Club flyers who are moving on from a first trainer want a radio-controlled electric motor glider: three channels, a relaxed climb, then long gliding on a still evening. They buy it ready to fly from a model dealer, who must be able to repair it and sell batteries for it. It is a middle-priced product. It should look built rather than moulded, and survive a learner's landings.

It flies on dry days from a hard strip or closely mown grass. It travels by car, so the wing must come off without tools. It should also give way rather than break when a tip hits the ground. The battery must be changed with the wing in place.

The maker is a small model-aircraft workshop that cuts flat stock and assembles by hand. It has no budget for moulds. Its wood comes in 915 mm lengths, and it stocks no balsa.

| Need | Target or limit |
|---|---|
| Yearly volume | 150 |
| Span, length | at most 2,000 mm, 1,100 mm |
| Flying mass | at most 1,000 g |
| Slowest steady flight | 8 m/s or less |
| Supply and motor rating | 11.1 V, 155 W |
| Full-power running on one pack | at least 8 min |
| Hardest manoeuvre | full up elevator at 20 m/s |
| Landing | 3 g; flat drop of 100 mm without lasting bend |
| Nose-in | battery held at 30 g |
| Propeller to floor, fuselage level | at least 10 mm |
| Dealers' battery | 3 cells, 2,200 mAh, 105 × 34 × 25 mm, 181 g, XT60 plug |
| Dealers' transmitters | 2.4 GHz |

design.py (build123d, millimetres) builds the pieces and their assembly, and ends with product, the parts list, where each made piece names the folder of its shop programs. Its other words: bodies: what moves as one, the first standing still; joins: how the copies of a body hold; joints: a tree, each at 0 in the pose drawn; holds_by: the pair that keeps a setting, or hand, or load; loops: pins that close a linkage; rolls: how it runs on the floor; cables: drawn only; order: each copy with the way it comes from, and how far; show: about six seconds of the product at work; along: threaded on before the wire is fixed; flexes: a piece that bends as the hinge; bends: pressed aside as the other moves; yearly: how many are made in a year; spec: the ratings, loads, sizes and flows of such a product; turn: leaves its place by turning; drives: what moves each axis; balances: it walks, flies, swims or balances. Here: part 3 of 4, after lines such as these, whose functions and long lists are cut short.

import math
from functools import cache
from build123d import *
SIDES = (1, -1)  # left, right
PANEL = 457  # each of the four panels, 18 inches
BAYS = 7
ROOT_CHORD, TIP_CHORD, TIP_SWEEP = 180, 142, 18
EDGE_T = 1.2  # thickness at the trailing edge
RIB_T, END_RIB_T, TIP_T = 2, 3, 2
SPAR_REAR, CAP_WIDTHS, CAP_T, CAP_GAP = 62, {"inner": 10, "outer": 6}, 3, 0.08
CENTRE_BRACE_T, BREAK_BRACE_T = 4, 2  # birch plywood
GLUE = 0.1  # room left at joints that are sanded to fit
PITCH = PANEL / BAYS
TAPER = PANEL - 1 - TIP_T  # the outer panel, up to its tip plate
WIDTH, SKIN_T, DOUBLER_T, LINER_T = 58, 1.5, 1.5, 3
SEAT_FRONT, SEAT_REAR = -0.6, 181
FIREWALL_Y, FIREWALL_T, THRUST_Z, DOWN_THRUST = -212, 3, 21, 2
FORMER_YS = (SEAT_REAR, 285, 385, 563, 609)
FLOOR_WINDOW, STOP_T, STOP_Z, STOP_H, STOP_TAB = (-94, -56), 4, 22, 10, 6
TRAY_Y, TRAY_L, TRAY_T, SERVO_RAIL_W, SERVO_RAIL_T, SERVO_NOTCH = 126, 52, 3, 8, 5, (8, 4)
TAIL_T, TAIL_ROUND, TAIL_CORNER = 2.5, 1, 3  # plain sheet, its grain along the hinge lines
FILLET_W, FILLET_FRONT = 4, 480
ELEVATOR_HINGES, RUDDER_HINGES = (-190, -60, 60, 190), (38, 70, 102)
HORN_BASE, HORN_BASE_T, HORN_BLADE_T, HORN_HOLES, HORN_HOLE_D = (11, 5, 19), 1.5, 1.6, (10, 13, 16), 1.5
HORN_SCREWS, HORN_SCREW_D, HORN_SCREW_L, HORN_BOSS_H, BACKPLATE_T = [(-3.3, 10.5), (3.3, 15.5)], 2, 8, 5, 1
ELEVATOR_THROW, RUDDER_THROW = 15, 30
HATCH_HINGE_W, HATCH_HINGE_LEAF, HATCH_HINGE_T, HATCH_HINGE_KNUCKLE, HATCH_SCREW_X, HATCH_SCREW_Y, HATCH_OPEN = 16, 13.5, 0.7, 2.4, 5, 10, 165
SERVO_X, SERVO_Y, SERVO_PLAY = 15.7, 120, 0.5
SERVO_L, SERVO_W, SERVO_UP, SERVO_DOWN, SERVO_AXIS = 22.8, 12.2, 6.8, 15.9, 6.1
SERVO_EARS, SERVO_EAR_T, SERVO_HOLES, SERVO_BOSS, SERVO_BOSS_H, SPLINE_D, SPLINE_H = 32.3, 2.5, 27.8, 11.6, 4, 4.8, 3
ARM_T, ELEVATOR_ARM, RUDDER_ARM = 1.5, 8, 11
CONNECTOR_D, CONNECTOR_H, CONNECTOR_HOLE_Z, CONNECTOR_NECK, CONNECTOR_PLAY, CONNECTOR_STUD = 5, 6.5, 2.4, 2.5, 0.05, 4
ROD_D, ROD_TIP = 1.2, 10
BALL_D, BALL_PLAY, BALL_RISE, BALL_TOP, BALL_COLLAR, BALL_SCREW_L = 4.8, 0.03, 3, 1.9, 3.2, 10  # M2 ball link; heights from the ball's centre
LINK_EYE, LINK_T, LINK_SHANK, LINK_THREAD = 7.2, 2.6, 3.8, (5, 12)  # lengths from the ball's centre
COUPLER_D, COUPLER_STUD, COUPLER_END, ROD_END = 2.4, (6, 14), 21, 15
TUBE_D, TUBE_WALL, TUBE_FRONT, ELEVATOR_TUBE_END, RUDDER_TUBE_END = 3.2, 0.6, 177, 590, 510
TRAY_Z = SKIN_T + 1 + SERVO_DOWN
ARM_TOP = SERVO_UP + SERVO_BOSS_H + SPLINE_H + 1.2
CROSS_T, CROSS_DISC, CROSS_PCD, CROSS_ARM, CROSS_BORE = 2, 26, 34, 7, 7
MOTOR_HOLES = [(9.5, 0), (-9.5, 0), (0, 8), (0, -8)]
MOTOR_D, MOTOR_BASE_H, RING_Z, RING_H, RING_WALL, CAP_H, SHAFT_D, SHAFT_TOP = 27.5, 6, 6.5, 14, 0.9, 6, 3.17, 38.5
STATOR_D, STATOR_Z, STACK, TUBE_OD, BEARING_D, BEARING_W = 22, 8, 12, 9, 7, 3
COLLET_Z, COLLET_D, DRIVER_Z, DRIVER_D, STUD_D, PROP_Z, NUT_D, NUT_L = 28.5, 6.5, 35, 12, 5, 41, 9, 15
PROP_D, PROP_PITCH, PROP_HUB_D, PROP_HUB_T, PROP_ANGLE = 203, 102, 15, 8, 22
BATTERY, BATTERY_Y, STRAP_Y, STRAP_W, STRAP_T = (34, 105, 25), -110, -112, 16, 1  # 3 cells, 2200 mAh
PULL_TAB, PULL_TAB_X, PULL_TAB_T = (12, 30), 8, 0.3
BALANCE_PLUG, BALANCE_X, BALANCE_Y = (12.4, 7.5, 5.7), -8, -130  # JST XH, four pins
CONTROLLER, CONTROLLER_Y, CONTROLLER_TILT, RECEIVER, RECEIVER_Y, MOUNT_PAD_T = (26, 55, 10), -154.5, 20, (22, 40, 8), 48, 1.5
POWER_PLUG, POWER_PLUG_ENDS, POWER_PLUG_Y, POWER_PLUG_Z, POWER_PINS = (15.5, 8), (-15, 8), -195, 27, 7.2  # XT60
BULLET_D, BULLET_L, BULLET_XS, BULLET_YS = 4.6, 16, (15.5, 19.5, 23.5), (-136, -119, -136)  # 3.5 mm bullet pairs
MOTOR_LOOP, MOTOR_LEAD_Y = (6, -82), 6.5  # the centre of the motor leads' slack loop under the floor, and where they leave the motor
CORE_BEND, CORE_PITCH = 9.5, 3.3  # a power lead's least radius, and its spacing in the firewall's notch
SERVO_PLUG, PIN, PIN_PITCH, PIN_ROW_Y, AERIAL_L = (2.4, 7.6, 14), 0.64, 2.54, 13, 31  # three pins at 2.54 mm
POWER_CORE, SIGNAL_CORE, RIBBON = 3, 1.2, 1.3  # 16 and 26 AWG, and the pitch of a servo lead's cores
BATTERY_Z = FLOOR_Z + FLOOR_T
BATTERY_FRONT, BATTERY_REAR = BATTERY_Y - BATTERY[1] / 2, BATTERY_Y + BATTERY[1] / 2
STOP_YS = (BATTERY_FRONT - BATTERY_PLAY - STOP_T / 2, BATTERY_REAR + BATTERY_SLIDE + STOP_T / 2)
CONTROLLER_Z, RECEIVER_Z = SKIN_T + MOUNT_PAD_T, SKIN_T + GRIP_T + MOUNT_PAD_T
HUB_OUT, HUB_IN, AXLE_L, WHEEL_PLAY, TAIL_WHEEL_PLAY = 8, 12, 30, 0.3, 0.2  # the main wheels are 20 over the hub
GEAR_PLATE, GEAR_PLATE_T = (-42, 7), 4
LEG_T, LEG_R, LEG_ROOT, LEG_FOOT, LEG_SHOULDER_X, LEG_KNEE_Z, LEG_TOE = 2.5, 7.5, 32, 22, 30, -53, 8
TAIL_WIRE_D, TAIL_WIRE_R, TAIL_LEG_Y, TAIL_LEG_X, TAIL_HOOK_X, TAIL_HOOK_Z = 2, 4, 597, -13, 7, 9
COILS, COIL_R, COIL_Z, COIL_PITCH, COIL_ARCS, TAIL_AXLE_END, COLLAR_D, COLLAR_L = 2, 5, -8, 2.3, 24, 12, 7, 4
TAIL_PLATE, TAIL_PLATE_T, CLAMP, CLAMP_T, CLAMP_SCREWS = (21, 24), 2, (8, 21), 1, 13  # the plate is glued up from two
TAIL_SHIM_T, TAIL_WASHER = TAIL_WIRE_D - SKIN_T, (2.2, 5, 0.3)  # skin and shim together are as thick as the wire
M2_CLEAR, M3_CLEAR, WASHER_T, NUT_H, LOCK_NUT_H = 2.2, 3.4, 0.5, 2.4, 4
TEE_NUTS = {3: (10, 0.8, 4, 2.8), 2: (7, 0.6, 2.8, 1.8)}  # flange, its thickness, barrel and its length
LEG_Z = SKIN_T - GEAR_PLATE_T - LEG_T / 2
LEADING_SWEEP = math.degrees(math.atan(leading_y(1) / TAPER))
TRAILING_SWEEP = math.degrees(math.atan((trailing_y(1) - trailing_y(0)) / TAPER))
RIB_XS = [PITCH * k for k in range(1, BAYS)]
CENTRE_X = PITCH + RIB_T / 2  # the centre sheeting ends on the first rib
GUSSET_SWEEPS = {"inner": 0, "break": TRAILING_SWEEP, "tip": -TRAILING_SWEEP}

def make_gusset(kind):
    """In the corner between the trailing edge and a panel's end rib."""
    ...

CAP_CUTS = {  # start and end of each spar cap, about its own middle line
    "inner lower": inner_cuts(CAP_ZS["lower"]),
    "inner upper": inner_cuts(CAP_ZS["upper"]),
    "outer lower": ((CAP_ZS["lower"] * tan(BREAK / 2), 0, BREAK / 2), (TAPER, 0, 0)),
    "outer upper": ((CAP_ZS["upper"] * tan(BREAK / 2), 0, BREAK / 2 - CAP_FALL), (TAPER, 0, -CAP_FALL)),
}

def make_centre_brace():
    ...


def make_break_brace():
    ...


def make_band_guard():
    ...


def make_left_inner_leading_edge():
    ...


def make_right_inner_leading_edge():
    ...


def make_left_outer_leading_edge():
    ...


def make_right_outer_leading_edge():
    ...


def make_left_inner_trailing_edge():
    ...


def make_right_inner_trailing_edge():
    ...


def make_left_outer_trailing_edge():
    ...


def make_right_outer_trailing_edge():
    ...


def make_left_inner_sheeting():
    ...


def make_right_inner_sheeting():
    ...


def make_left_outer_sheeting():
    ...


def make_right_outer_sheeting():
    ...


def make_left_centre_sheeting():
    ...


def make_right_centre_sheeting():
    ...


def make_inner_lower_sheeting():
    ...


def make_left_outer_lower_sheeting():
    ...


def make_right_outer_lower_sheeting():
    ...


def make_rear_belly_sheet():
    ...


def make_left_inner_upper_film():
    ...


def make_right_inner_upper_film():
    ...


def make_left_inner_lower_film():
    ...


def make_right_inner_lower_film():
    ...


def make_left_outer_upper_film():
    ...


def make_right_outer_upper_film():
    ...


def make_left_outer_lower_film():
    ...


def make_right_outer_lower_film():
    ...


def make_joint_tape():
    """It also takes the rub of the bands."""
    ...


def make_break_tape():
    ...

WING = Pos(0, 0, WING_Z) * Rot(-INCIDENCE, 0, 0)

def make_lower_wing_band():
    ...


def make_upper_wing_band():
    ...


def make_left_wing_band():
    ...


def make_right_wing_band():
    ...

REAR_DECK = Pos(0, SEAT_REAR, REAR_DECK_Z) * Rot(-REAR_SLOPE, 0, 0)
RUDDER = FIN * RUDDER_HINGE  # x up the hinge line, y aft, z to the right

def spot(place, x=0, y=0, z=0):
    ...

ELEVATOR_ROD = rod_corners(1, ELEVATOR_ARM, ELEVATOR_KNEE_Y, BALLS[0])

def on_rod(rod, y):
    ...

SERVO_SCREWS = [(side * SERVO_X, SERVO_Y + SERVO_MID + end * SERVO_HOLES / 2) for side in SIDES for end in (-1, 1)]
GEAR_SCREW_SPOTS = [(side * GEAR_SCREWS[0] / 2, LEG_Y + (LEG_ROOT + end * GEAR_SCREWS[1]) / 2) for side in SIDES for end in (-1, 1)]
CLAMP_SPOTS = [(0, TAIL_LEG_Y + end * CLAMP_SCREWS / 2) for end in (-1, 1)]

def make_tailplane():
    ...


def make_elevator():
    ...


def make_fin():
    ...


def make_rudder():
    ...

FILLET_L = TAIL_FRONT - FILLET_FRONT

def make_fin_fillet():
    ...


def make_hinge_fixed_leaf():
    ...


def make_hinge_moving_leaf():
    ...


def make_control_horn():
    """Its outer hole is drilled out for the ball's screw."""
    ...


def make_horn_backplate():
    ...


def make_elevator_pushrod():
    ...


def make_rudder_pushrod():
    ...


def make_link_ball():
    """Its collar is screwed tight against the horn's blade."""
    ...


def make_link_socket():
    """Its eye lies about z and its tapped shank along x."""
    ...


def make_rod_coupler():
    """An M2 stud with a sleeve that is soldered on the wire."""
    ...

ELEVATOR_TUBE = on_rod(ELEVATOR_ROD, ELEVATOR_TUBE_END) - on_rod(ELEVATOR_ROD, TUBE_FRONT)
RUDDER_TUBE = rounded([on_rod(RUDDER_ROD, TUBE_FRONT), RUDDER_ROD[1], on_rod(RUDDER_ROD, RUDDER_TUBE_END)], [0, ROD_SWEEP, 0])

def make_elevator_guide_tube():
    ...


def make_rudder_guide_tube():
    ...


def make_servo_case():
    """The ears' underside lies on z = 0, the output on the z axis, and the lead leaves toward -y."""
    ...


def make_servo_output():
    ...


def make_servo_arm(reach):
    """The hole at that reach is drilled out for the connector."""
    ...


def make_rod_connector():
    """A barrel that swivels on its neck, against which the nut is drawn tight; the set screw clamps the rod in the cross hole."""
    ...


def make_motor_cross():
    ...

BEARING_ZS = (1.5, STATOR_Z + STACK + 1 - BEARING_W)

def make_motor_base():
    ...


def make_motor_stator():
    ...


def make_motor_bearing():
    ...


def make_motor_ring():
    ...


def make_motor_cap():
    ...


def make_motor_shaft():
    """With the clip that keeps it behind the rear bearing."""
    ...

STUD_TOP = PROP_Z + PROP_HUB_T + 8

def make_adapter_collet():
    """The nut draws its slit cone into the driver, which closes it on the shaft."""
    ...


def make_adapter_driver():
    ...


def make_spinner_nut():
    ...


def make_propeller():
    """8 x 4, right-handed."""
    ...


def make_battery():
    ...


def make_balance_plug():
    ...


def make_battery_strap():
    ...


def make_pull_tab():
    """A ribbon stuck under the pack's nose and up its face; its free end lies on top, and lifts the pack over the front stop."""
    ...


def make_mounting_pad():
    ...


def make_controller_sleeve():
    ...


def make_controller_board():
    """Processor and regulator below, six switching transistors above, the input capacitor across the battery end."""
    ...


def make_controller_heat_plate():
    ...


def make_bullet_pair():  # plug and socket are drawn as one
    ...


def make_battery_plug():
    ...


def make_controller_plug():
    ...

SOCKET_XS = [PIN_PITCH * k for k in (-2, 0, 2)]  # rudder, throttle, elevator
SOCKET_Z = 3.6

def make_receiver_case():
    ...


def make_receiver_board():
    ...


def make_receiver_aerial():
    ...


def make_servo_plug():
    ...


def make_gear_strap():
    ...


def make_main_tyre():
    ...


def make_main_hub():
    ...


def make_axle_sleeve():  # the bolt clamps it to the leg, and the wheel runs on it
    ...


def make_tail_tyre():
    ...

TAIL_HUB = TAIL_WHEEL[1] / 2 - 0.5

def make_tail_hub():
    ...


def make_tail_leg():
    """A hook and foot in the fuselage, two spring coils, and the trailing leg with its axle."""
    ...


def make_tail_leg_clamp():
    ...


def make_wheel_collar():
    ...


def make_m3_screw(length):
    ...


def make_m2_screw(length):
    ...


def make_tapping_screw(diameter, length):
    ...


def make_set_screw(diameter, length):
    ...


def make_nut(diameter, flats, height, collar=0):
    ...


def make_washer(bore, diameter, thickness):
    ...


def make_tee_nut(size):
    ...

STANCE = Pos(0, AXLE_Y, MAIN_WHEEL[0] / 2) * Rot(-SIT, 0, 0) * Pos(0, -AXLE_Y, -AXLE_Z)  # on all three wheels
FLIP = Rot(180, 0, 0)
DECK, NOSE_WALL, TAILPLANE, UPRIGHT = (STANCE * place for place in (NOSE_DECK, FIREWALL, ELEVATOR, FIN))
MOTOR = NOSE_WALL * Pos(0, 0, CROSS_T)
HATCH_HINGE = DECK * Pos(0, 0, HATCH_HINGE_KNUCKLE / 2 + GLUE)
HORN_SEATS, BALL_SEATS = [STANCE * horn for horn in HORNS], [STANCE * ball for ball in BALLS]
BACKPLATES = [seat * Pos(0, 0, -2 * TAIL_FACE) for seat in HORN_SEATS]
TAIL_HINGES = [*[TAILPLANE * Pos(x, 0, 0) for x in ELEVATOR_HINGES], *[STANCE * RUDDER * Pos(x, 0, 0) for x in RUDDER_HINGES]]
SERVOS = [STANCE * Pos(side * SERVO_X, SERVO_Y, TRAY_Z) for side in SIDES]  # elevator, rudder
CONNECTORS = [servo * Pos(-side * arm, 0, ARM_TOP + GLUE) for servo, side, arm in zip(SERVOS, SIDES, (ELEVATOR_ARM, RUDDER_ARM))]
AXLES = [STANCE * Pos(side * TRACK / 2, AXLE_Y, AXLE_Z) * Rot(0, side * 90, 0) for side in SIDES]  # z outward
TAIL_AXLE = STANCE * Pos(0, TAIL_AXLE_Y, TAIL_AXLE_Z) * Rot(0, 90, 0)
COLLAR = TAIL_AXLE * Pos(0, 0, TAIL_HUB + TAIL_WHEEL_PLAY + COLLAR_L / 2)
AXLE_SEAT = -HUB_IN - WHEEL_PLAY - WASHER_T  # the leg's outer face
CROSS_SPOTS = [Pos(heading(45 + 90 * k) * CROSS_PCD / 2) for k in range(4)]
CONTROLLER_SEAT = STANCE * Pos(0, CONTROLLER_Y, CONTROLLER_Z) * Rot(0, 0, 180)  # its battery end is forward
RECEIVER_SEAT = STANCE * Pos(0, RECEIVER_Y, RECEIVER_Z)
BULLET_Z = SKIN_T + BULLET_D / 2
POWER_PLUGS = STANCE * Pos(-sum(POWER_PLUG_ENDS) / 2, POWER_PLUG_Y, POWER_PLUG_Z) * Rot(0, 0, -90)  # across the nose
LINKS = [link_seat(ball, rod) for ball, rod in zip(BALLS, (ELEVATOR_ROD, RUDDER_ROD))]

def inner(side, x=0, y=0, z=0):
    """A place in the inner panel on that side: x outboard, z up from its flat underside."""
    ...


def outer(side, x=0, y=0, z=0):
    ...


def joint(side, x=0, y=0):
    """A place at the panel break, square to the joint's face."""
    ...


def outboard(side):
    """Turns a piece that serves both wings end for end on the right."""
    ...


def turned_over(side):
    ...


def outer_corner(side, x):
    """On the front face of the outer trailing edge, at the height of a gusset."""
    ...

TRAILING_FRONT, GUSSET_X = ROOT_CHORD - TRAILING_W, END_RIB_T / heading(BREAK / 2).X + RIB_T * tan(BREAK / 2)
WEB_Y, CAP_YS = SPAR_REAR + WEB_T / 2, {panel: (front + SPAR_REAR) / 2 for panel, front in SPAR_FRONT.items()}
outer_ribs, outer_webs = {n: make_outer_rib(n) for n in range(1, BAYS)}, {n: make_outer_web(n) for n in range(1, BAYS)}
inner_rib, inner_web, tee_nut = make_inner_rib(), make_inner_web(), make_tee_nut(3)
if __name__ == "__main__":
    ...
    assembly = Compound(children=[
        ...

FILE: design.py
        *[outer_corner(side, GUSSET_X) * turned_over(side) * make_gusset("break") for side in SIDES],  # Break gusset
        *[outer_corner(side, TAPER - END_RIB_T) * turned_over(-side) * make_gusset("tip") for side in SIDES],  # Tip gusset
        *[inner(side, x + PITCH / 2, WEB_Y) * inner_web for side in SIDES for x in RIB_XS[:-1]],  # Inner web
        *[outer(side, RIB_XS[0] + PITCH / 2, WEB_Y) * outboard(side) * outer_webs[1] for side in SIDES],  # Outer web 1
        *[outer(side, RIB_XS[1] + PITCH / 2, WEB_Y) * outboard(side) * outer_webs[2] for side in SIDES],  # Outer web 2
        *[outer(side, RIB_XS[2] + PITCH / 2, WEB_Y) * outboard(side) * outer_webs[3] for side in SIDES],  # Outer web 3
        *[outer(side, RIB_XS[3] + PITCH / 2, WEB_Y) * outboard(side) * outer_webs[4] for side in SIDES],  # Outer web 4
        *[outer(side, RIB_XS[4] + PITCH / 2, WEB_Y) * outboard(side) * outer_webs[5] for side in SIDES],  # Outer web 5
        *[outer(side, RIB_XS[5] + PITCH / 2, WEB_Y) * outboard(side) * outer_webs[6] for side in SIDES],  # Outer web 6
        *[STANCE * WING * Pos(0, CAP_YS["inner"] + way * (CAP_WIDTHS["inner"] + CENTRE_BRACE_T) / 2, 0) * make_centre_brace() for way in (-1, 1)],  # Centre brace
        *[joint(side, 0, SPAR_REAR + BREAK_BRACE_T / 2) * outboard(side) * make_break_brace() for side in SIDES],  # Break brace
        inner(1) * make_left_inner_leading_edge(),  # Left inner leading edge-1
        inner(-1) * make_right_inner_leading_edge(),  # Right inner leading edge-1
        outer(1) * Rot(0, 0, LEADING_SWEEP) * make_left_outer_leading_edge(),  # Left outer leading edge-1
        outer(-1) * Rot(0, 0, -LEADING_SWEEP) * make_right_outer_leading_edge(),  # Right outer leading edge-1
        inner(1, 0, ROOT_CHORD) * make_left_inner_trailing_edge(),  # Left inner trailing edge-1
        inner(-1, 0, ROOT_CHORD) * make_right_inner_trailing_edge(),  # Right inner trailing edge-1
        outer(1, 0, ROOT_CHORD) * Rot(0, 0, TRAILING_SWEEP) * make_left_outer_trailing_edge(),  # Left outer trailing edge-1
        outer(-1, 0, ROOT_CHORD) * Rot(0, 0, -TRAILING_SWEEP) * make_right_outer_trailing_edge(),  # Right outer trailing edge-1
        inner(1) * make_left_inner_sheeting(),  # Left inner sheeting-1
        inner(-1) * make_right_inner_sheeting(),  # Right inner sheeting-1
        outer(1) * make_left_outer_sheeting(),  # Left outer sheeting-1
        outer(-1) * make_right_outer_sheeting(),  # Right outer sheeting-1
        inner(1) * make_left_centre_sheeting(),  # Left centre sheeting-1
        inner(-1) * make_right_centre_sheeting(),  # Right centre sheeting-1
        *[inner(side, PANEL / 2) * make_inner_lower_sheeting() for side in SIDES],  # Inner lower sheeting
        outer(1) * make_left_outer_lower_sheeting(),  # Left outer lower sheeting-1
        outer(-1) * make_right_outer_lower_sheeting(),  # Right outer lower sheeting-1
        STANCE * WING * Pos(0, ROOT_CHORD, EDGE_T / 2) * make_band_guard(),  # Band guard-1
        *[inner(side, (CENTRE_X + GLUE) / 2) * make_rear_belly_sheet() for side in SIDES],  # Rear belly sheet
        inner(1) * make_left_inner_upper_film(),  # Left inner upper film-1
        inner(-1) * make_right_inner_upper_film(),  # Right inner upper film-1
        inner(1) * make_left_inner_lower_film(),  # Left inner lower film-1
        inner(-1) * make_right_inner_lower_film(),  # Right inner lower film-1
        outer(1) * make_left_outer_upper_film(),  # Left outer upper film-1
        outer(-1) * make_right_outer_upper_film(),  # Right outer upper film-1
        outer(1) * make_left_outer_lower_film(),  # Left outer lower film-1
        outer(-1) * make_right_outer_lower_film(),  # Right outer lower film-1
        STANCE * WING * make_joint_tape(),  # Joint tape-1
        *[joint(side) * make_break_tape() for side in SIDES],  # Break tape
        STANCE * make_lower_wing_band(),  # Lower wing band-1
        STANCE * make_upper_wing_band(),  # Upper wing band-1
        STANCE * make_left_wing_band(),  # Left wing band-1
        STANCE * make_right_wing_band(),  # Right wing band-1

        TAILPLANE * make_tailplane(),  # Tailplane-1
        TAILPLANE * make_elevator(),  # Elevator-1
        UPRIGHT * make_fin(),  # Fin-1
        *[STANCE * REAR_DECK * Pos(side * TAIL_T / 2, FILLET_FRONT + FILLET_L / 2 - SEAT_REAR, 0) * Rot(0, 0, -side * 90) * make_fin_fillet() for side in SIDES],  # Fin fillet
        UPRIGHT * make_rudder(),  # Rudder-1
        *[place * make_hinge_fixed_leaf() for place in TAIL_HINGES],  # Hinge fixed leaf
        *[place * make_hinge_moving_leaf() for place in TAIL_HINGES],  # Hinge moving leaf
        *[seat * make_control_horn() for seat in HORN_SEATS],  # Control horn
        *[place * make_horn_backplate() for place in BACKPLATES],  # Horn backplate
        *[place * Pos(*screw, -BACKPLATE_T) * FLIP * make_m2_screw(HORN_SCREW_L) for place in BACKPLATES for screw in HORN_SCREWS],  # Horn screw

        *[servo * make_servo_case() for servo in SERVOS],  # Servo case
        *[servo * make_servo_output() for servo in SERVOS],  # Servo output
        SERVOS[0] * Rot(0, 0, 180) * make_servo_arm(ELEVATOR_ARM),  # Elevator servo arm-1
        SERVOS[1] * make_servo_arm(RUDDER_ARM),  # Rudder servo arm-1
        *[servo * Pos(0, 0, ARM_TOP) * make_m2_screw(4) for servo in SERVOS],  # Arm screw
        *[STANCE * Pos(x, y, TRAY_Z + SERVO_EAR_T) * make_tapping_screw(2, 10) for x, y in SERVO_SCREWS],  # Servo screw
        *[place * make_rod_connector() for place in CONNECTORS],  # Rod connector
        *[place * Pos(0, 0, -ARM_T - 2 * GLUE) * FLIP * make_nut(2, 4, 1.6) for place in CONNECTORS],  # Connector nut
        *[place * Pos(0, 0, CONNECTOR_HOLE_Z + ROD_D / 2 + 4) * make_set_screw(3, 4) for place in CONNECTORS],  # Connector screw
        STANCE * make_elevator_pushrod(),  # Elevator pushrod-1
        STANCE * make_rudder_pushrod(),  # Rudder pushrod-1
        *[link * Rot(0, 90, 0) * make_rod_coupler() for link in LINKS],  # Rod coupler
        *[link * make_link_socket() for link in LINKS],  # Link socket
        *[ball * make_link_ball() for ball in BALL_SEATS],  # Link ball
        *[ball * Pos(0, 0, BALL_TOP) * make_m2_screw(BALL_SCREW_L) for ball in BALL_SEATS],  # Link screw
        *[ball * Pos(0, 0, -BALL_RISE - HORN_BLADE_T) * FLIP * make_nut(2, 4, 1.6) for ball in BALL_SEATS],  # Link nut
        STANCE * Location(Plane(on_rod(ELEVATOR_ROD, TUBE_FRONT), z_dir=ELEVATOR_TUBE)) * make_elevator_guide_tube(),  # Elevator guide tube-1
        STANCE * make_rudder_guide_tube(),  # Rudder guide tube-1

        NOSE_WALL * make_motor_cross(),  # Motor cross-1
        *[NOSE_WALL * place * Pos(0, 0, CROSS_T) * make_m3_screw(6) for place in CROSS_SPOTS],  # Cross screw
        *[NOSE_WALL * place * Pos(0, 0, -FIREWALL_T) * FLIP * tee_nut for place in CROSS_SPOTS],  # Tee nut
        *[NOSE_WALL * Pos(x, y, 0) * FLIP * make_m3_screw(5) for x, y in MOTOR_HOLES],  # Motor screw
        MOTOR * make_motor_base(),  # Motor base-1
        MOTOR * make_motor_stator(),  # Motor stator-1
        *[MOTOR * Pos(0, 0, z) * make_motor_bearing() for z in BEARING_ZS],  # Motor bearing
        MOTOR * make_motor_ring(),  # Motor ring-1
        MOTOR * make_motor_cap(),  # Motor cap-1
        MOTOR * make_motor_shaft(),  # Motor shaft-1
        MOTOR * make_adapter_collet(),  # Adapter collet-1
        MOTOR * make_adapter_driver(),  # Adapter driver-1
        MOTOR * Pos(0, 0, PROP_Z + PROP_HUB_T / 2) * Rot(0, 0, PROP_ANGLE) * make_propeller(),  # Propeller-1
        MOTOR * make_spinner_nut(),  # Spinner nut-1

        *[STANCE * Pos(0, y, z - MOUNT_PAD_T) * make_mounting_pad() for y, z in ((CONTROLLER_Y, CONTROLLER_Z), (RECEIVER_Y, RECEIVER_Z))],  # Mounting pad
        STANCE * Pos(0, BATTERY_Y, BATTERY_Z) * make_battery(),  # Battery-1
        STANCE * Pos(0, STRAP_Y, BATTERY_Z) * make_battery_strap(),  # Battery strap-1
        STANCE * Pos(PULL_TAB_X, BATTERY_FRONT, BATTERY_Z) * make_pull_tab(),  # Pull tab-1
        STANCE * Pos(BALANCE_X, BALANCE_Y, BATTERY_Z + BATTERY[2]) * Rot(0, 0, 180) * make_balance_plug(),  # Balance plug-1
        POWER_PLUGS * make_battery_plug(),  # Battery plug-1
        POWER_PLUGS * make_controller_plug(),  # Controller plug-1
        CONTROLLER_SEAT * make_controller_sleeve(),  # Controller sleeve-1
        CONTROLLER_SEAT * make_controller_board(),  # Controller board-1
        CONTROLLER_SEAT * make_controller_heat_plate(),  # Controller heat plate-1
        *[STANCE * Pos(x, y, BULLET_Z) * make_bullet_pair() for x, y in zip(BULLET_XS, BULLET_YS)],  # Bullet plug
        RECEIVER_SEAT * make_receiver_case(),  # Receiver case-1
        RECEIVER_SEAT * make_receiver_board(),  # Receiver board-1
        *[RECEIVER_SEAT * place * make_receiver_aerial() for place in (Pos(6, -16, RECEIVER[2]), Pos(-6, -RECEIVER[1] / 2, 4) * Rot(90, 0, 0))],  # Receiver aerial
        *[RECEIVER_SEAT * Pos(x, PIN_ROW_Y, SOCKET_Z) * make_servo_plug() for x in SOCKET_XS],  # Servo plug

        STANCE * make_gear_strap(),  # Gear strap-1
        *[STANCE * Pos(x, y, LEG_Z - LEG_T / 2) * FLIP * make_m3_screw(8) for x, y in GEAR_SCREW_SPOTS],  # Gear screw
        *[STANCE * Pos(x, y, SKIN_T) * tee_nut for x, y in GEAR_SCREW_SPOTS],  # Tee nut
        *[axle * make_main_hub() for axle in AXLES],  # Main hub
        *[axle * make_main_tyre() for axle in AXLES],  # Main tyre
        *[axle * Pos(0, 0, HUB_OUT + WHEEL_PLAY + WASHER_T) * make_m3_screw(AXLE_L) for axle in AXLES],  # Axle bolt
        *[axle * Pos(0, 0, z) * make_washer(3.2, 7, WASHER_T) for axle in AXLES for z in (HUB_OUT + WHEEL_PLAY, AXLE_SEAT)],  # Axle washer
        *[axle * Pos(0, 0, AXLE_SEAT + WASHER_T) * make_axle_sleeve() for axle in AXLES],  # Axle sleeve

        *[axle * Pos(0, 0, AXLE_SEAT - LEG_T) * FLIP * make_nut(3, 5.5, NUT_H, LOCK_NUT_H) for axle in AXLES],  # Axle nut
        STANCE * make_tail_leg(),  # Tail leg-1
        STANCE * Pos(0, TAIL_LEG_Y, -CLAMP_T) * make_tail_leg_clamp(),  # Tail leg clamp-1
        *[STANCE * Pos(x, y, -CLAMP_T) * FLIP * make_m2_screw(8) for x, y in CLAMP_SPOTS],  # Clamp screw
        *[STANCE * Pos(x, y, TAIL_WIRE_D + 2 * TAIL_PLATE_T) * make_tee_nut(2) for x, y in CLAMP_SPOTS],  # Small tee nut
        TAIL_AXLE * Pos(0, 0, -TAIL_HUB - TAIL_WHEEL_PLAY - TAIL_WASHER[2]) * make_washer(*TAIL_WASHER),  # Tail washer-1
        TAIL_AXLE * make_tail_hub(),  # Tail hub-1
        TAIL_AXLE * make_tail_tyre(),  # Tail tyre-1
        COLLAR * make_wheel_collar(),  # Wheel collar-1
        COLLAR * Rot(0, 90, 0) * Pos(0, 0, TAIL_WIRE_D / 2 + 3) * make_set_screw(2.5, 3),  # Collar screw-1
    ])

# ---------------------------------------------------------------- the product

HANDS = ("Left", "Right")
AFT, FORWARD, UP, DOWN, LEFT, RIGHT = (0, 1, 0), (0, -1, 0), (0, 0, 1), (0, 0, -1), (1, 0, 0), (-1, 0, 0)
YELLOW, GREY, NAVY = "#d8b81e", "#8e989e", "#23204a"
MOTOR_UNIT = "brushless outrunner motor 2212, 1400 KV, 11.1 V 15 A 155 W, shaft 3.17"
SERVO_UNIT = "hobby servo micro 9 g class, metal gears, 0.2 N m at 5 V"
CONTROLLER_UNIT = "brushless speed controller 30 A, 2 to 3 cells, with 5 V 2 A regulator, low-voltage cut-off and programmable current limit"
RECEIVER_UNIT = "radio control receiver 2.4 GHz, 5 V, with failsafe"
BAND_UNIT = "heavy rubber band, 60 x 6 x 2"  # stretched to 4.1 times its length, or 3.9 where it runs straight; its flat strand is drawn round
LINK_UNIT = "nylon ball link M2 with a brass ball of 4.8"
ADAPTER_UNIT = "collet propeller adapter 3.17 to M5 with spinner nut"


def at(place, x=0, y=0, z=0):
    return list(spot(place, x, y, z))


def way(place, direction):
    return list(spot(place, *direction) - place.position)


def copies(name, *numbers):
    return [f"{name}-{n}" for n in numbers or (1,)]


def both_hands(*names):
    return [f"{hand} {name}" for name in names for hand in HANDS]


def made(material, finish, *names, **words):
    return {name: {"folder": name.lower().replace(" ", "_"), "material": material, "finish": finish, **words} for name in names}


def bought(name, unit, material, finish, grams, **words):
    return {name: {"bought": unit, "material": material, "finish": finish, "grams": grams, **words}}


def thread(male, d, pitch, start, end):
    return {"male": male, "d": d, "pitch": pitch, "from": list(start), "to": list(end)}


def glue(copy, *others):
    return [[copy, other, "glue"] for other in others]


def put(names, place, direction, travel):
    return {"put": [names] if isinstance(names, str) else names, "from": way(place, direction), "travel": travel}


def led(names, place, *moves):
    return {"put": [names] if isinstance(names, str) else names, "path": [way(place, move) for move in moves]}


def laid(name, how):
    return {"put": [name], "in_place": how}


def lead(diameter, colour, *points):
    """A cable in the fuselage through points (x, y, z, way)."""
    return {"d": diameter, "finish": f"{colour} rubber", "through": [["airframe", at(STANCE, *p[:3]), way(STANCE, Vector(p[3]).normalized())] for p in points]}


def servo_lead(*points):
    """Ground, 5 V and signal side by side through points (x, y, z, way, step from core to core)."""
    return [lead(SIGNAL_CORE, colour, *[(*(Vector(p[:3]) + Vector(p[4]) * k), p[3]) for p in points]) for k, colour in enumerate(("brown", "red", "orange"), -1)]


def panel_parts(k, hand, part):
    """The copies in one wing panel; k is 1 on the left and 2 on the right."""
    row = range(5 * k - 4, 5 * k + 1)
    if part == "inner":
        ribs, webs = [f"Centre rib-{k}", *copies("Inner rib", *row)], copies("Inner web", *row)
        noses, tails = [f"Root nose rib-{k}", f"Break nose rib-{2 * k - 1}"], [f"Root tail rib-{k}", f"Break tail rib-{2 * k - 1}"]
    else:
        ribs, webs = [*[f"Outer rib {n}-{k}" for n in range(1, BAYS)], f"Tip rib-{k}"], [f"Outer web {n}-{k}" for n in range(1, BAYS)]
        noses, tails = [f"Break nose rib-{2 * k}"], [f"Break tail rib-{2 * k}"]
    caps = [f"{part.title()} {level} cap-{k}" for level in ("lower", "upper")]
    under = f"Inner lower sheeting-{k}" if part == "inner" else f"{hand} outer lower sheeting-1"
    return ribs, webs, noses, tails, caps, under, *[f"{hand} {part} {name}-1" for name in ("leading edge", "trailing edge", "sheeting", "lower film", "upper film")]


wing_joins, wing_frames, wing_sheets, wing_films = [], {}, [], []
for k, (hand, side) in enumerate(zip(HANDS, SIDES), 1):
    for part, place in (("inner", inner(side)), ("outer", outer(side))):
        ribs, webs, noses, tails, caps, under, leading, trailing, sheeting, lower, upper = panel_parts(k, hand, part)
        wing_joins += [join for cap in caps for join in glue(cap, *ribs, *webs, f"Break brace-{k}")]
        wing_joins += glue(leading, *ribs, *noses) + glue(trailing, *ribs[:BAYS - 1])
        wing_joins += glue(sheeting, leading, *ribs, caps[1]) + glue(under, leading, *ribs, caps[0])
        bare, skins = (ribs[1:] + tails[1:], (f"Rear belly sheet-{k}", f"{hand} centre sheeting-1")) if part == "inner" else (ribs + tails, ())
        wing_joins += glue(lower, leading, trailing, under, *bare, *skins[:1]) + glue(upper, lower, trailing, sheeting, *bare, *skins[1:]) + glue(f"Break tape-{k}", lower, upper)
        steps = [{"put": caps[:1]}, put(ribs, place, UP, 30), put(caps[1], place, UP, 20), put(webs, place, AFT, 10), put(leading, place, FORWARD, 20), put(trailing, place, AFT, 20)]
        wing_frames[hand, part] = [{"group": f"{hand} {part} panel".lower(), "steps": steps + [put(sheeting, place, UP, 30)]}]
        wing_sheets.append(put(under, place, DOWN, 20))
        wing_films += [laid(lower, "wound"), laid(upper, "wound")]  # wrapped round the frame, ironed down and shrunk
    wing_joins += [join for n in (1, 2) for join in glue(f"Centre brace-{n}", f"Inner lower cap-{k}", f"Inner upper cap-{k}")]
    wing_joins += glue(f"Root nose rib-{k}", "Centre brace-1") + glue(f"Root tail rib-{k}", "Centre brace-2") + glue(f"Tip plate-{k}", f"Tip rib-{k}")
    wing_joins += glue(f"Break nose rib-{2 * k}", f"Break nose rib-{2 * k - 1}") + glue(f"Break tail rib-{2 * k}", f"Break tail rib-{2 * k - 1}")
    wing_joins += glue(f"Centre rib-{k}", f"{hand} centre sheeting-1", f"Rear belly sheet-{k}")
    wing_joins += glue(f"Root tail rib-{k}", f"{hand} centre sheeting-1", f"Rear belly sheet-{k}") + glue(f"Root nose rib-{k}", f"Inner lower sheeting-{k}")
    wing_joins += glue(f"{hand} inner trailing edge-1", f"{hand} centre sheeting-1", f"Rear belly sheet-{k}", "Band guard-1", f"Inner gusset-{k}") + glue(f"Inner gusset-{k}", f"Break tail rib-{2 * k - 1}")
    wing_joins += glue(f"{hand} outer trailing edge-1", f"Break gusset-{k}", f"Tip gusset-{k}") + glue(f"Break gusset-{k}", f"Break tail rib-{2 * k}") + glue(f"Tip gusset-{k}", f"Tip rib-{k}")
    wing_joins += glue("Joint tape-1", f"{hand} inner upper film-1", f"{hand} inner lower film-1")
wing_joins += glue("Root nose rib-1", "Root nose rib-2") + glue("Root tail rib-1", "Root tail rib-2")

wing_order = [step for group in wing_frames.values() for step in group] + [{"group": "wing", "steps": [
    {"put": ["@left inner panel"]},
    put("@right inner panel", STANCE, RIGHT, 30),
    put(copies("Centre brace", 1, 2), STANCE * WING, DOWN, 30),
    *[put(f"Root {end} rib-{k}", STANCE * WING, DOWN, 30) for end in ("nose", "tail") for k in (1, 2)],
    *[step for k, (hand, side) in enumerate(zip(HANDS, SIDES), 1) for step in (
        put(f"@{hand.lower()} outer panel", outer(side), (side, 0, 0), 30),
        put(f"Break brace-{k}", joint(side), DOWN, 30),
        *[put(f"Break {end} rib-{n}", joint(side), DOWN, 30) for end in ("nose", "tail") for n in (2 * k - 1, 2 * k)],
        put([f"{kind.title()} gusset-{k}" for kind in GUSSET_SWEEPS], joint(side), (0, -1, -1), 20),
        put(f"{hand} centre sheeting-1", inner(side), UP, 30),
        put(f"Rear belly sheet-{k}", inner(side), DOWN, 20),
        put(f"Tip plate-{k}", outer(side), (side, 0, 0), 10))],
    *wing_sheets,
    put("Band guard-1", STANCE * WING, AFT, 10),
    *wing_films,
    *[laid(tape, "wound") for tape in ("Joint tape-1", *copies("Break tape", 1, 2))]]}]

FORMERS = [f"Rear former {n}-1" for n in range(1, len(FORMER_YS) + 1)]
BOTH_SIDES, DOUBLERS = ["Left side-1", "Right side-1"], copies("Doubler", 1, 2)
ELEVATOR_LEAVES, RUDDER_LEAVES = range(1, len(ELEVATOR_HINGES) + 1), range(len(ELEVATOR_HINGES) + 1, len(TAIL_HINGES) + 1)
MOTOR_COPIES = ["Motor base-1", "Motor stator-1", *copies("Motor bearing", 1, 2), "Motor ring-1", "Motor cap-1", "Motor shaft-1"]
RUDDER_LINE = STANCE * RUDDER

HATCH_COPIES = ["Hatch-1", "Hatch frame-1", "Magnet-2", "Hatch hinge moving leaf-1", *copies("Hatch screw", 3, 4), *copies("Small tee nut", 3, 4)]
HATCH_OPENED = {"aside": {copy: way(STANCE, (0, 130, 60)) for copy in HATCH_COPIES}}  # it is swung back on its hinge

CONTROLLER_FRONT, CONTROLLER_REAR = CONTROLLER_Y - CONTROLLER[1] / 2, CONTROLLER_Y + CONTROLLER[1] / 2
LEAD_Z, PLUG_Y, PLUG_TOP = CONTROLLER_Z + 3.8, RECEIVER_Y + PIN_ROW_Y, RECEIVER_Z + SOCKET_Z + SERVO_PLUG[2]
PACK_LEAD_Z, POWER_PLUG_X = BATTERY_Z + BATTERY[2] - 5, (POWER_PLUG_ENDS[1] - POWER_PLUG_ENDS[0]) / 2
LIFT_Y = STOP_YS[0] - STOP_T / 2 - BULLET_L / 2 - 2  # between the front stop and the magnet ledge, where plugs are lifted out


def power_leads(side, colour):
    """One pole: from the pack over the front stop and round to the plug, and from the plug down and round to the controller."""
    x, y = side * POWER_PINS / 2, POWER_PLUG_Y - side * POWER_PINS / 2
    turn, fall, low = CORE_BEND + POWER_PINS / 2 + x, PACK_LEAD_Z - POWER_PLUG_Z, POWER_PLUG_Z - 2 * CORE_BEND
    over_y = BATTERY_FRONT - turn
    return [lead(POWER_CORE, colour, (POWER_PINS / 2 - turn, BATTERY_FRONT, PACK_LEAD_Z, FORWARD), (POWER_PINS / 2, over_y, PACK_LEAD_Z, LEFT), (POWER_PLUG_X, over_y, PACK_LEAD_Z, LEFT),
                 (POWER_PLUG_X + math.hypot(over_y - y, fall) / 2, (over_y + y) / 2, PACK_LEAD_Z - fall / 2, (0, y - over_y, -fall)), (POWER_PLUG_X, y, POWER_PLUG_Z, RIGHT)),
            lead(POWER_CORE, colour, (-POWER_PLUG_X, y, POWER_PLUG_Z, RIGHT), (x - turn, y, POWER_PLUG_Z, RIGHT), (x - turn - CORE_BEND, y, low + CORE_BEND, DOWN),
                 (x - turn, y, low, LEFT), (x, y + turn, low, AFT))]


def phase_leads(k, colour):
    """From the motor through the firewall and beside the controller to its plug, and from there round the slack loop to the controller."""
    x, y, notch_x, (loop_x, loop_y) = BULLET_XS[k], BULLET_YS[k], (k - 1) * CORE_PITCH, MOTOR_LOOP
    wall_y, clear_y = FIREWALL_Y + FIREWALL_T, CONTROLLER_FRONT + POWER_CORE
    return [lead(POWER_CORE, colour, (notch_x, FIREWALL_Y - MOTOR_LEAD_Y, THRUST_Z - (MOTOR_D + POWER_CORE / 2) / 2, (0, 2, -1)), (notch_x, wall_y, BULLET_Z, AFT),
                 ((notch_x + x) / 2, (wall_y + clear_y) / 2 - notch_x, BULLET_Z, (2, 1, 0)), (x, clear_y, BULLET_Z, AFT), (x, y - BULLET_L / 2, BULLET_Z, AFT)),
            lead(POWER_CORE, colour, (x, y + BULLET_L / 2, BULLET_Z, AFT), (x, loop_y, BULLET_Z, AFT), (loop_x, loop_y + x - loop_x, BULLET_Z, RIGHT),
                 (2 * loop_x - x, loop_y, BULLET_Z, FORWARD), (2 * loop_x - x, CONTROLLER_REAR, CONTROLLER_Z + POWER_CORE, FORWARD))]


product = {
    "name": "Electric motor glider, 1803 mm span",
    "yearly": 150,
    "pieces": {
        **made("cedar", f"{YELLOW} paint", "Left side", "Right side", "Cheek liner", "Front bottom", "Rear bottom", "Nose cap", "Nose deck", "Rear deck", "Hatch"),
        **made("plywood", "plywood", "Doubler", "Front former", *[f"Rear former {n}" for n in range(1, len(FORMER_YS) + 1)], "Battery floor", "Battery stop", "Spacer cheek", "Spacer face", "Servo tray", "Servo rail"),
        **made("plywood", "plywood", "Belly doubler", "Tail plate", "Tail saddle", "Hinge rail", "Magnet ledge", "Hatch frame", "Centre brace", "Break brace"),
        **made("plywood", "black paint", "Firewall", "Gear plate"),
        **made("spruce", "spruce", *[f"{kind.capitalize()} cap" for kind in CAP_CUTS]),
        **made("cedar", "cedar", "Root nose rib", "Root tail rib", "Centre rib", "Inner rib", "Break nose rib", "Break tail rib", *[f"Outer rib {n}" for n in range(1, BAYS)], "Tip rib"),
        **made("cedar", "cedar", "Inner web", *[f"Outer web {n}" for n in range(1, BAYS)], *[f"{kind.title()} gusset" for kind in GUSSET_SWEEPS]),
        **made("cedar", "cedar", *both_hands("inner leading edge", "outer leading edge", "inner trailing edge", "outer trailing edge")),
        **made("cedar", "cedar", *both_hands("inner sheeting", "outer sheeting", "centre sheeting", "outer lower sheeting"), "Inner lower sheeting", "Rear belly sheet", "Tail shim"),
        **made("cedar", "light grey paint", "Tip plate"),
        **made("PET", f"{GREY} plastic", *both_hands("inner upper film", "inner lower film"), flexible=True),
        **made("PET", f"{NAVY} plastic", *both_hands("outer upper film", "outer lower film"), flexible=True),
        **made("cedar", f"{YELLOW} paint", "Tailplane", "Elevator", "Fin", "Rudder"),
        **made("beech", f"{YELLOW} paint", "Tail peg"),
        **made("cedar", f"{NAVY} paint", "Fin fillet"),
        **made("aluminium 6061-T6", "aluminium", "Wing dowel", "Axle sleeve", "Gear strap"),
        **made("aluminium 5052-H32", "aluminium", "Tail leg clamp"),
        **made("aluminium 5052-H32", "black anodised", "Motor cross"),
        **made("stainless spring steel 301", "stainless steel", "Tail leg", "Band guard"),
        **made("stainless spring steel 301", "stainless steel", "Elevator pushrod", "Rudder pushrod", flexible=True),
        **made("PA6", "black plastic", "Elevator guide tube", "Rudder guide tube"),
        **bought("Joint tape", "self-adhesive polyester tape, 80 wide", "PET", f"{YELLOW} plastic", 2.5),
        **bought("Break tape", "self-adhesive polyester tape, 12 wide", "PET", f"{NAVY} plastic", 0.4),
        **bought("Lower wing band", BAND_UNIT, "rubber", "#8a5230 rubber", 1.3),
        **bought("Upper wing band", BAND_UNIT, "rubber", "#8a5230 rubber", 1.3),
        **bought("Left wing band", BAND_UNIT, "rubber", "#8a5230 rubber", 1.3),
        **bought("Right wing band", BAND_UNIT, "rubber", "#8a5230 rubber", 1.3),
        **bought("Hinge fixed leaf", "pinned nylon model hinge 10 x 14", "PA6", "white plastic", 0.08),
        **bought("Hinge moving leaf", "pinned nylon model hinge 10 x 14", "PA6", "white plastic", 0.06),
        **bought("Hatch hinge fixed leaf", "pinned nylon model hinge 16 x 27", "PA6", "#d9cfb8 plastic", 0.25),
        **bought("Hatch hinge moving leaf", "pinned nylon model hinge 16 x 27", "PA6", "#d9cfb8 plastic", 0.2),
        **bought("Control horn", "nylon control horn, 19 high, 2 x M2", "PA6", "white plastic", 0.6,
                 threads=[thread(False, 2, 0.4, (*screw, 0), (*screw, HORN_BOSS_H)) for screw in HORN_SCREWS]),
        **bought("Horn backplate", "natural nylon backplate for a control horn", "PA6", "clear", 0.2),
        **bought("Link ball", LINK_UNIT, "brass", "nickel", 0.4),
        **bought("Link socket", LINK_UNIT, "PA6", "black plastic", 0.2, threads=[thread(False, 2, 0.4, (LINK_THREAD[1], 0, 0), (LINK_THREAD[0], 0, 0))]),
        **bought("Rod coupler", "threaded solder coupler M2 for 1.2 wire", "brass", "brass", 0.4, threads=[thread(True, 2, 0.4, *[(0, 0, z) for z in COUPLER_STUD])]),
        **bought("Servo case", SERVO_UNIT, "PA6-GF30", "black plastic", 12.3),
        **bought("Servo output", SERVO_UNIT, "brass", "brass", 0.7, threads=[thread(False, 2, 0.4, (0, 0, ARM_TOP - 1.2), (0, 0, ARM_TOP - 2.2 - SPLINE_H))]),
        **bought("Elevator servo arm", SERVO_UNIT, "acetal (POM)", "white plastic", 0.25),
        **bought("Rudder servo arm", SERVO_UNIT, "acetal (POM)", "white plastic", 0.25),
        **bought("Rod connector", "pushrod screw connector for 1.2 wire, M2 stud", "brass", "brass", 0.9,
                 threads=[thread(True, 2, 0.4, (0, 0, -ARM_T - 2 * GLUE), (0, 0, -CONNECTOR_STUD)), thread(False, 3, 0.5, (0, 0, CONNECTOR_H), (0, 0, CONNECTOR_HOLE_Z))]),
        **bought("Motor base", MOTOR_UNIT, "aluminium", "#a8662c anodised", 6, threads=[thread(False, 3, 0.5, (*hole, 0), (*hole, 4)) for hole in MOTOR_HOLES]),
        **bought("Motor stator", MOTOR_UNIT, "copper on silicon steel", "copper", 18),
        **bought("Motor bearing", MOTOR_UNIT, "bearing steel", "steel", 0.5),
        **bought("Motor ring", MOTOR_UNIT, "steel with magnets", "chrome", 13),
        **bought("Motor cap", MOTOR_UNIT, "aluminium", "#a8662c anodised", 2.6),
        **bought("Motor shaft", MOTOR_UNIT, "hardened steel", "steel", 2.4),
        **bought("Adapter collet", f"{ADAPTER_UNIT}: slit collet", "aluminium", "aluminium", 1.8, threads=[thread(True, STUD_D, 0.8, (0, 0, PROP_Z + PROP_HUB_T - 2), (0, 0, STUD_TOP))]),
        **bought("Adapter driver", f"{ADAPTER_UNIT}: driver", "aluminium", "aluminium", 1.1),
        **bought("Spinner nut", f"{ADAPTER_UNIT}: nut", "aluminium", "aluminium", 1.5, threads=[thread(False, STUD_D, 0.8, (0, 0, PROP_Z + PROP_HUB_T), (0, 0, STUD_TOP + 1))]),
        **bought("Propeller", "electric model propeller 8 x 4, bore 5", "PA6-GF30", "black plastic", 8),
        **bought("Battery", "lithium polymer flight pack, 3 cells, 11.1 V 2200 mAh 25 C, with balance lead", "lithium polymer", "#2a4fa0 plastic", 181),
        **bought("Balance plug", "JST XH plug, four pins, for the charger", "PA6", "white plastic", 0.4),
        **bought("Battery strap", "hook-and-loop battery strap, 16 wide", "fabric", "black fabric", 1.5),
        **bought("Pull tab", "self-adhesive cloth tape, 12 wide", "fabric", "red fabric", 0.2),
        **bought("Mounting pad", "self-adhesive hook-and-loop pad 20 x 36", "fabric", "black fabric", 0.5),
        **bought("Battery plug", "XT60 plug, female, 30 A", "PA6", "#e8b400 plastic", 3.6),
        **bought("Controller plug", "XT60 plug, male, 30 A", "PA6", "#e8b400 plastic", 3.2),
        **bought("Controller sleeve", CONTROLLER_UNIT, "PVC", "red plastic", 2),
        **bought("Controller board", CONTROLLER_UNIT, "FR4 with parts", "green plastic", 17),
        **bought("Controller heat plate", CONTROLLER_UNIT, "aluminium", "aluminium", 4.6),
        **bought("Bullet plug", "bullet plug and socket 3.5 mm, 30 A, sleeved", "brass", "black plastic", 1.2),
        **bought("Receiver case", RECEIVER_UNIT, "ABS", "black plastic", 2.5),
        **bought("Receiver board", RECEIVER_UNIT, "FR4 with parts", "green plastic", 3.7),
        **bought("Receiver aerial", RECEIVER_UNIT, "coaxial wire", "grey plastic", 0.2),
        **bought("Servo plug", "servo plug, three pins at 2.54", "ABS", "black plastic", 0.4),
        **bought("Main hub", "model aircraft wheel 52 x 20, bore 5", "ABS", "light grey plastic", 5),
        **bought("Main tyre", "model aircraft wheel 52 x 20, bore 5", "foam", "black rubber", 4.3),
        **bought("Tail hub", "model aircraft wheel 38 x 14, bore 2", "ABS", "dark grey plastic", 2),
        **bought("Tail tyre", "model aircraft wheel 38 x 14, bore 2", "foam", "black rubber", 1.7),
        **bought("Tail washer", "plain washer 2.2 x 5 x 0.3", "brass", "brass", 0.04),
        **bought("Wheel collar", "wheel collar for 2 wire, M2.5", "brass", "nickel", 1.1, threads=[thread(False, 2.5, 0.45, (COLLAR_D / 2, 0, 0), (TAIL_WIRE_D / 2, 0, 0))]),
        **bought("Tee nut", "tee nut M3, four prongs, steel", "mild steel", "zinc steel", 0.6, threads=[thread(False, 3, 0.5, (0, 0, -TEE_NUTS[3][3]), (0, 0, TEE_NUTS[3][1]))]),
        **bought("Small tee nut", "tee nut M2, four prongs, steel", "mild steel", "zinc steel", 0.2, threads=[thread(False, 2, 0.4, (0, 0, -TEE_NUTS[2][3]), (0, 0, TEE_NUTS[2][1]))]),
        **{name: {"bought": size} for name, size in {
            "Magnet": "MAGNET 6x2", "Hatch screw": "ISO7045 M2x5", "Servo screw": "TAPPING 2x10", "Clamp screw": "ISO7045 M2x8", "Horn screw": "ISO7045 M2x8", "Arm screw": "ISO7045 M2x4",
            "Link screw": "ISO7045 M2x10", "Link nut": "ISO4032 M2",
            "Cross screw": "ISO7045 M3x6", "Gear screw": "ISO7045 M3x8", "Motor screw": "ISO7045 M3x5", "Axle bolt": "ISO7045 M3x30", "Axle washer": "ISO7089 M3",
            "Axle nut": "ISO10511 M3", "Connector nut": "ISO4032 M2", "Connector screw": "ISO4026 M3x4", "Collar screw": "ISO4026 M2.5x3"}.items()},
    },
    "bodies": {
        "airframe": BOTH_SIDES,
        "propeller": ["Motor ring-1", "Motor cap-1", "Motor shaft-1", "Adapter collet-1", "Adapter driver-1", "Propeller-1", "Spinner nut-1"],
        "elevator": ["Elevator-1", *copies("Hinge moving leaf", *ELEVATOR_LEAVES), "Control horn-1", "Horn backplate-1", *copies("Horn screw", 1, 2), "Link ball-1", "Link screw-1", "Link nut-1"],
        "rudder": ["Rudder-1", *copies("Hinge moving leaf", *RUDDER_LEAVES), "Control horn-2", "Horn backplate-2", *copies("Horn screw", 3, 4), "Link ball-2", "Link screw-2", "Link nut-2"],
        **{f"{name} {body}": pieces for k, name in enumerate(("elevator", "rudder"), 1) for body, pieces in {
            "servo": [f"Servo output-{k}", f"{name.title()} servo arm-1", f"Arm screw-{k}"],
            "connector": [f"Rod connector-{k}", f"Connector nut-{k}", f"Connector screw-{k}"],
            "pushrod": [f"{name.title()} pushrod-1", f"Rod coupler-{k}", f"Link socket-{k}"]}.items()},
        "hatch": HATCH_COPIES,
        "left wheel": ["Main hub-1", "Main tyre-1"],
        "right wheel": ["Main hub-2", "Main tyre-2"],
        "tailwheel": ["Tail hub-1", "Tail tyre-1"],
    },
    "joins": [
        *glue("Left side-1", "Doubler-1", "Cheek liner-1"), *glue("Right side-1", "Doubler-2", "Cheek liner-2"),
        *[join for copy in ("Firewall-1", *FORMERS[1:], "Front bottom-1", "Gear plate-1", "Rear bottom-1", "Nose cap-1", "Nose deck-1", "Rear deck-1", "Tail saddle-1", "Tailplane-1") for join in glue(copy, *BOTH_SIDES)],
        *[join for copy in ("Firewall-1", "Front former-1", FORMERS[0], "Battery floor-1", *copies("Battery stop", 1, 2), "Servo tray-1", "Gear plate-1", "Hinge rail-1", "Magnet ledge-1", *copies("Wing dowel", 1, 2))
          for join in glue(copy, *DOUBLERS)],
        *glue("Firewall-1", *copies("Cheek liner", 1, 2)), *glue("Rear bottom-1", *FORMERS, "Tail shim-1", "Fin-1", "Belly doubler-1"), *glue("Rear deck-1", *FORMERS[:4], "Fin-1", "Rudder guide tube-1"),
        *glue("Nose deck-1", "Hinge rail-1", "Front former-1"), *glue("Magnet-1", "Magnet ledge-1"), *glue("Hatch frame-1", "Hatch-1", "Magnet-2"),
        *glue("Elevator guide tube-1", *FORMERS[:4]), *glue("Rudder guide tube-1", *FORMERS[:3]), *glue("Servo tray-1", *copies("Servo rail", 1, 2)),
        *glue("Gear plate-1", "Front bottom-1", "Rear bottom-1"), *glue("Tail plate-1", "Tail shim-1", "Tail plate-2", FORMERS[4]), ["Tail washer-1", "Tail leg-1", "solder"],
        *glue("Tail saddle-1", *FORMERS[3:], "Tailplane-1", *copies("Tail peg", 1, 2)), *glue("Tailplane-1", *copies("Tail peg", 1, 2)),
        ["Rod coupler-1", "Elevator pushrod-1", "solder"], ["Rod coupler-2", "Rudder pushrod-1", "solder"],
        *wing_joins,  # the films are ironed to edges, sheeting, ribs and each other by their heat-set adhesive
        # The bands are stretched over the wing and hooked on the dowels, not wound or knotted, and come off for transport
        *[[band, other, "tie"] for band in ("Lower wing band-1", "Upper wing band-1", "Left wing band-1", "Right wing band-1") for other in ("Wing dowel-1", "Wing dowel-2", "Joint tape-1")],
        *glue("Tailplane-1", *copies("Hinge fixed leaf", *ELEVATOR_LEAVES)),
        *glue("Elevator-1", *copies("Hinge moving leaf", *ELEVATOR_LEAVES)),
        *glue("Fin-1", *copies("Hinge fixed leaf", *RUDDER_LEAVES), *copies("Fin fillet", 1, 2)), *glue("Rear deck-1", *copies("Fin fillet", 1, 2)),
        *glue("Rudder-1", *copies("Hinge moving leaf", *RUDDER_LEAVES)),
        ["Adapter collet-1", "Motor shaft-1", "clamp"],
        # Thread locker, on what the motor, the landings and the servos shake.
        *glue("Motor base-1", *copies("Motor screw", 1, 2, 3, 4)),
        *[join for k in range(1, 5) for join in glue(f"Cross screw-{k}", f"Tee nut-{k}") + glue(f"Gear screw-{k}", f"Tee nut-{k + 4}")],
        *[join for k in (1, 2) for join in glue(f"Rod connector-{k}", f"Connector nut-{k}", f"Connector screw-{k}") + glue(f"Link screw-{k}", f"Link nut-{k}")], *glue("Wheel collar-1", "Collar screw-1"),
        *glue("Controller heat plate-1", "Controller board-1"),
        # Each pad is two halves of hook-and-loop tape with sticky backs, and the strap closes on itself; all peel apart by hand
        *glue("Mounting pad-1", "Front bottom-1", "Controller sleeve-1"), *glue("Mounting pad-2", "Belly doubler-1", "Receiver case-1"), *glue("Pull tab-1", "Battery-1"),
        ["Battery strap-1", "Battery-1", "tie"], ["Battery strap-1", "Battery floor-1", "tie"],
        # The spacer is pushed down over the rear bar, and moves to the front bar when the pack is set aft
        *glue("Spacer face-1", *copies("Spacer cheek", 1, 2)), *[[cheek, "Battery stop-2", "press"] for cheek in copies("Spacer cheek", 1, 2)],
        # Plugs are held by their sprung contacts and pull out by hand
        ["Battery plug-1", "Controller plug-1", "press"], *[[plug, "Receiver board-1", "press"] for plug in copies("Servo plug", 1, 2, 3)],
    ],
    "joints": [
        {"name": "propeller", "type": "hinge", "on": "airframe", "moves": "propeller", "at": at(MOTOR, z=STATOR_Z + STACK / 2), "axis": way(MOTOR, UP)},
        {"name": "elevator", "type": "hinge", "on": "airframe", "moves": "elevator", "at": at(TAILPLANE), "axis": LEFT, "range": [-ELEVATOR_THROW, ELEVATOR_THROW]},
        {"name": "rudder", "type": "hinge", "on": "airframe", "moves": "rudder", "at": at(RUDDER_LINE, RUDDER_HINGES[1]), "axis": way(RUDDER_LINE, LEFT), "range": [-RUDDER_THROW, RUDDER_THROW]},
        # A servo can turn 180 degrees; here it follows its surface, as the transmitter's end points hold it to about 34 and 45 degrees each way
        # A pushrod is clamped in its connector and bends along its two free ends
        *[entry for name, servo, connector in zip(("elevator", "rudder"), SERVOS, CONNECTORS) for entry in (
            {"name": f"{name} servo", "type": "hinge", "on": "airframe", "moves": f"{name} servo", "at": at(servo, z=SERVO_UP + SERVO_BOSS_H), "axis": way(STANCE, UP)},
            {"name": f"{name} connector", "type": "hinge", "on": f"{name} servo", "moves": f"{name} connector", "at": at(connector, z=-ARM_T / 2), "axis": way(STANCE, UP)},
            {"name": f"{name} pushrod", "type": "hinge", "on": f"{name} connector", "moves": f"{name} pushrod", "at": at(connector, z=CONNECTOR_HOLE_Z), "axis": LEFT,
             "range": [-1, 1], "flexes": f"{name.title()} pushrod-1"})],
        {"name": "hatch", "type": "hinge", "on": "airframe", "moves": "hatch", "at": at(HATCH_HINGE), "axis": RIGHT, "range": [0, HATCH_OPEN], "holds_by": ["Magnet-1", "Magnet-2"]},
        *[{"name": name, "type": "hinge", "on": "airframe", "moves": name, "at": at(axle), "axis": LEFT} for name, axle in zip(("left wheel", "right wheel", "tailwheel"), (*AXLES, TAIL_AXLE))],
    ],
    "loops": [{"type": "ball", "between": [f"{name} pushrod", name], "at": at(ball), "axis": way(ball, UP)} for name, ball in zip(("elevator", "rudder"), BALL_SEATS)],
    "bends": [["Elevator pushrod-1", "Elevator guide tube-1"], ["Rudder pushrod-1", "Rudder guide tube-1"]],
    # At the hinge, the servo's 0.2 N m stalled and a third of it steady are raised by horn over arm: 2.1 at the elevator, 1.3 at the raked rudder.
    "drives": [
        {"joint": "propeller", "by": ["Motor stator-1", "Motor ring-1"], "rated": 0.09, "peak": 0.12, "speed": 72000},
        {"joint": "elevator", "by": ["Servo case-1", "Servo output-1"], "rated": 0.13, "peak": 0.41, "speed": 280},
        {"joint": "rudder", "by": ["Servo case-2", "Servo output-2"], "rated": 0.085, "peak": 0.26, "speed": 460},
    ],
    "balances": True,  # it flies
    "rolls": {"along": FORWARD, "wheels": [["left wheel", "Main tyre-1"], ["right wheel", "Main tyre-2"], ["tailwheel", "Tail tyre-1"]]},
    # 11.1 V, 20 A at most: battery, XT60 plug, 16 AWG red and black, 30 A controller. Pulling this plug is the stop.
    # As is usual in such models there is no fuse: the controller cuts the motor at 3.2 V a cell and when it overheats, and the charger balances the cells.
    # Motor, three phases of 15 A: controller, bullet plugs, the notch in the firewall. It has no sensor and no brake. Its leads are long enough to lift the plugs out of the hatch.
    # Left to itself the propeller would draw 18 A, so the controller's input limit is set to 12 A: 145 W on a fresh pack, 15 A in the windings, 11,500 rpm and 7 N on the ground.
    # 5 V, 2 A: the controller's regulator, three-core throttle lead, receiver, which shuts the throttle when the signal is lost.
    # Elevator and rudder servos, 0.7 A stalled, each with its own driver and potentiometer: three-core leads from the receiver.
    "cables": [
        *power_leads(1, "red"), *power_leads(-1, "black"),
        *[cable for k, colour in enumerate(("red", "yellow", "black")) for cable in phase_leads(k, colour)],
        # The four cores of the balance lead are drawn as one
        lead(SIGNAL_CORE, "red", (-2, BATTERY_FRONT, PACK_LEAD_Z - 1, FORWARD), (-2, BATTERY_FRONT - 4, PACK_LEAD_Z + 3, UP), (-2, BATTERY_FRONT, PACK_LEAD_Z + 7, AFT),
             (BALANCE_X, BALANCE_Y - BALANCE_PLUG[1] / 2, BATTERY_Z + BATTERY[2] + BALANCE_PLUG[2] / 2, AFT)),
        *servo_lead((MOTOR_LOOP[0], CONTROLLER_REAR, LEAD_Z + 2, AFT, (0, 0, -RIBBON)), (0, GEAR_PLATE[0], LEAD_Z + 3, AFT, (0, 0, -RIBBON)), (0, GEAR_PLATE[1], LEAD_Z + 4, (0, 1, 0.2), (0, 0, -RIBBON)),
                    (0, PLUG_Y - 10, PLUG_TOP + 10, AFT, (0, 0, -RIBBON)), (0, PLUG_Y, PLUG_TOP, DOWN, (0, -PIN_PITCH, 0))),
        *[core for side in SIDES for core in servo_lead(
            (side * SERVO_X, SERVO_Y - SERVO_AXIS, TRAY_Z - SERVO_DOWN + 4, FORWARD, (0, 0, RIBBON)), (side * SERVO_X, TRAY_Y - TRAY_L / 2 + 2, TRAY_Z - SERVO_DOWN + 4, FORWARD, (0, 0, RIBBON)),
            (side * 12, PLUG_Y + 25, PLUG_TOP - 2, (0, -0.5, 1), (0, RIBBON, RIBBON / 2)), (side * 7, PLUG_Y + 10, PLUG_TOP + 10, FORWARD, (0, 0, RIBBON)),
            (side * SOCKET_XS[-1], PLUG_Y, PLUG_TOP, DOWN, (0, -PIN_PITCH, 0)))],
    ],
    "order": [
        {"put": ["Left side-1"]},
        put("Doubler-1", STANCE, RIGHT, 10),
        {"group": "firewall", "steps": [{"put": ["Firewall-1"]}, put(copies("Tee nut", 1, 2, 3, 4), NOSE_WALL, DOWN, 10)]},
        {"group": "hinge rail", "steps": [{"put": ["Hinge rail-1"]}, put(copies("Small tee nut", 1, 2), DECK, DOWN, 10)]},
        {"group": "servo tray", "steps": [{"put": ["Servo tray-1"]}, put(copies("Servo rail", 1, 2), STANCE, DOWN, 10)]},
        put(["@firewall", "@hinge rail", "@servo tray", "Front former-1", FORMERS[0], "Magnet ledge-1"], STANCE, RIGHT, 10),
        put(["Battery floor-1", *copies("Battery stop", 1, 2), "Cheek liner-1"], STANCE, RIGHT, 10),
        {"group": "right side", "steps": [{"put": ["Right side-1"]}, put(["Doubler-2", "Cheek liner-2"], STANCE, LEFT, 10)]},
        put("@right side", STANCE, RIGHT, 10),
        {"group": "gear plate", "steps": [{"put": ["Gear plate-1"]}, put(copies("Tee nut", 5, 6, 7, 8), STANCE, UP, 10)]},
        {"group": "bottom", "steps": [{"put": ["@gear plate"]}, put(["Front bottom-1", "Rear bottom-1"], STANCE, UP, 10), put(["Belly doubler-1", *FORMERS[1:3], FORMERS[4]], STANCE, UP, 10)]},
        put("@bottom", STANCE, DOWN, 60),
        {"group": "tail plate", "steps": [{"put": ["Tail plate-1"]}, put("Tail plate-2", STANCE, UP, 10), put("Tail shim-1", STANCE, DOWN, 10), put(copies("Small tee nut", 5, 6), STANCE, UP, 10)]},
        put("@tail plate", STANCE, UP, 40),
        put("Rudder guide tube-1", STANCE, AFT, 230),
        {"group": "saddle", "steps": [{"put": ["Tail saddle-1"]}, put(FORMERS[3], STANCE, FORWARD, 10), put(copies("Tail peg", 1, 2), STANCE, UP, 10)]},
        put("@saddle", STANCE, UP, 40),
        put("Elevator guide tube-1", STANCE, ELEVATOR_TUBE.normalized(), 480),
        put("Magnet-1", DECK, UP, 15),
        put(["Nose cap-1", "Nose deck-1"], DECK, UP, 15),
        led("Rear deck-1", STANCE, RUDDER_TUBE % 1 * 110, (0, 0, 20)),
        put(copies("Wing dowel", 1, 2), STANCE, LEFT, 90),
        put("Tailplane-1", STANCE, UP, 20),
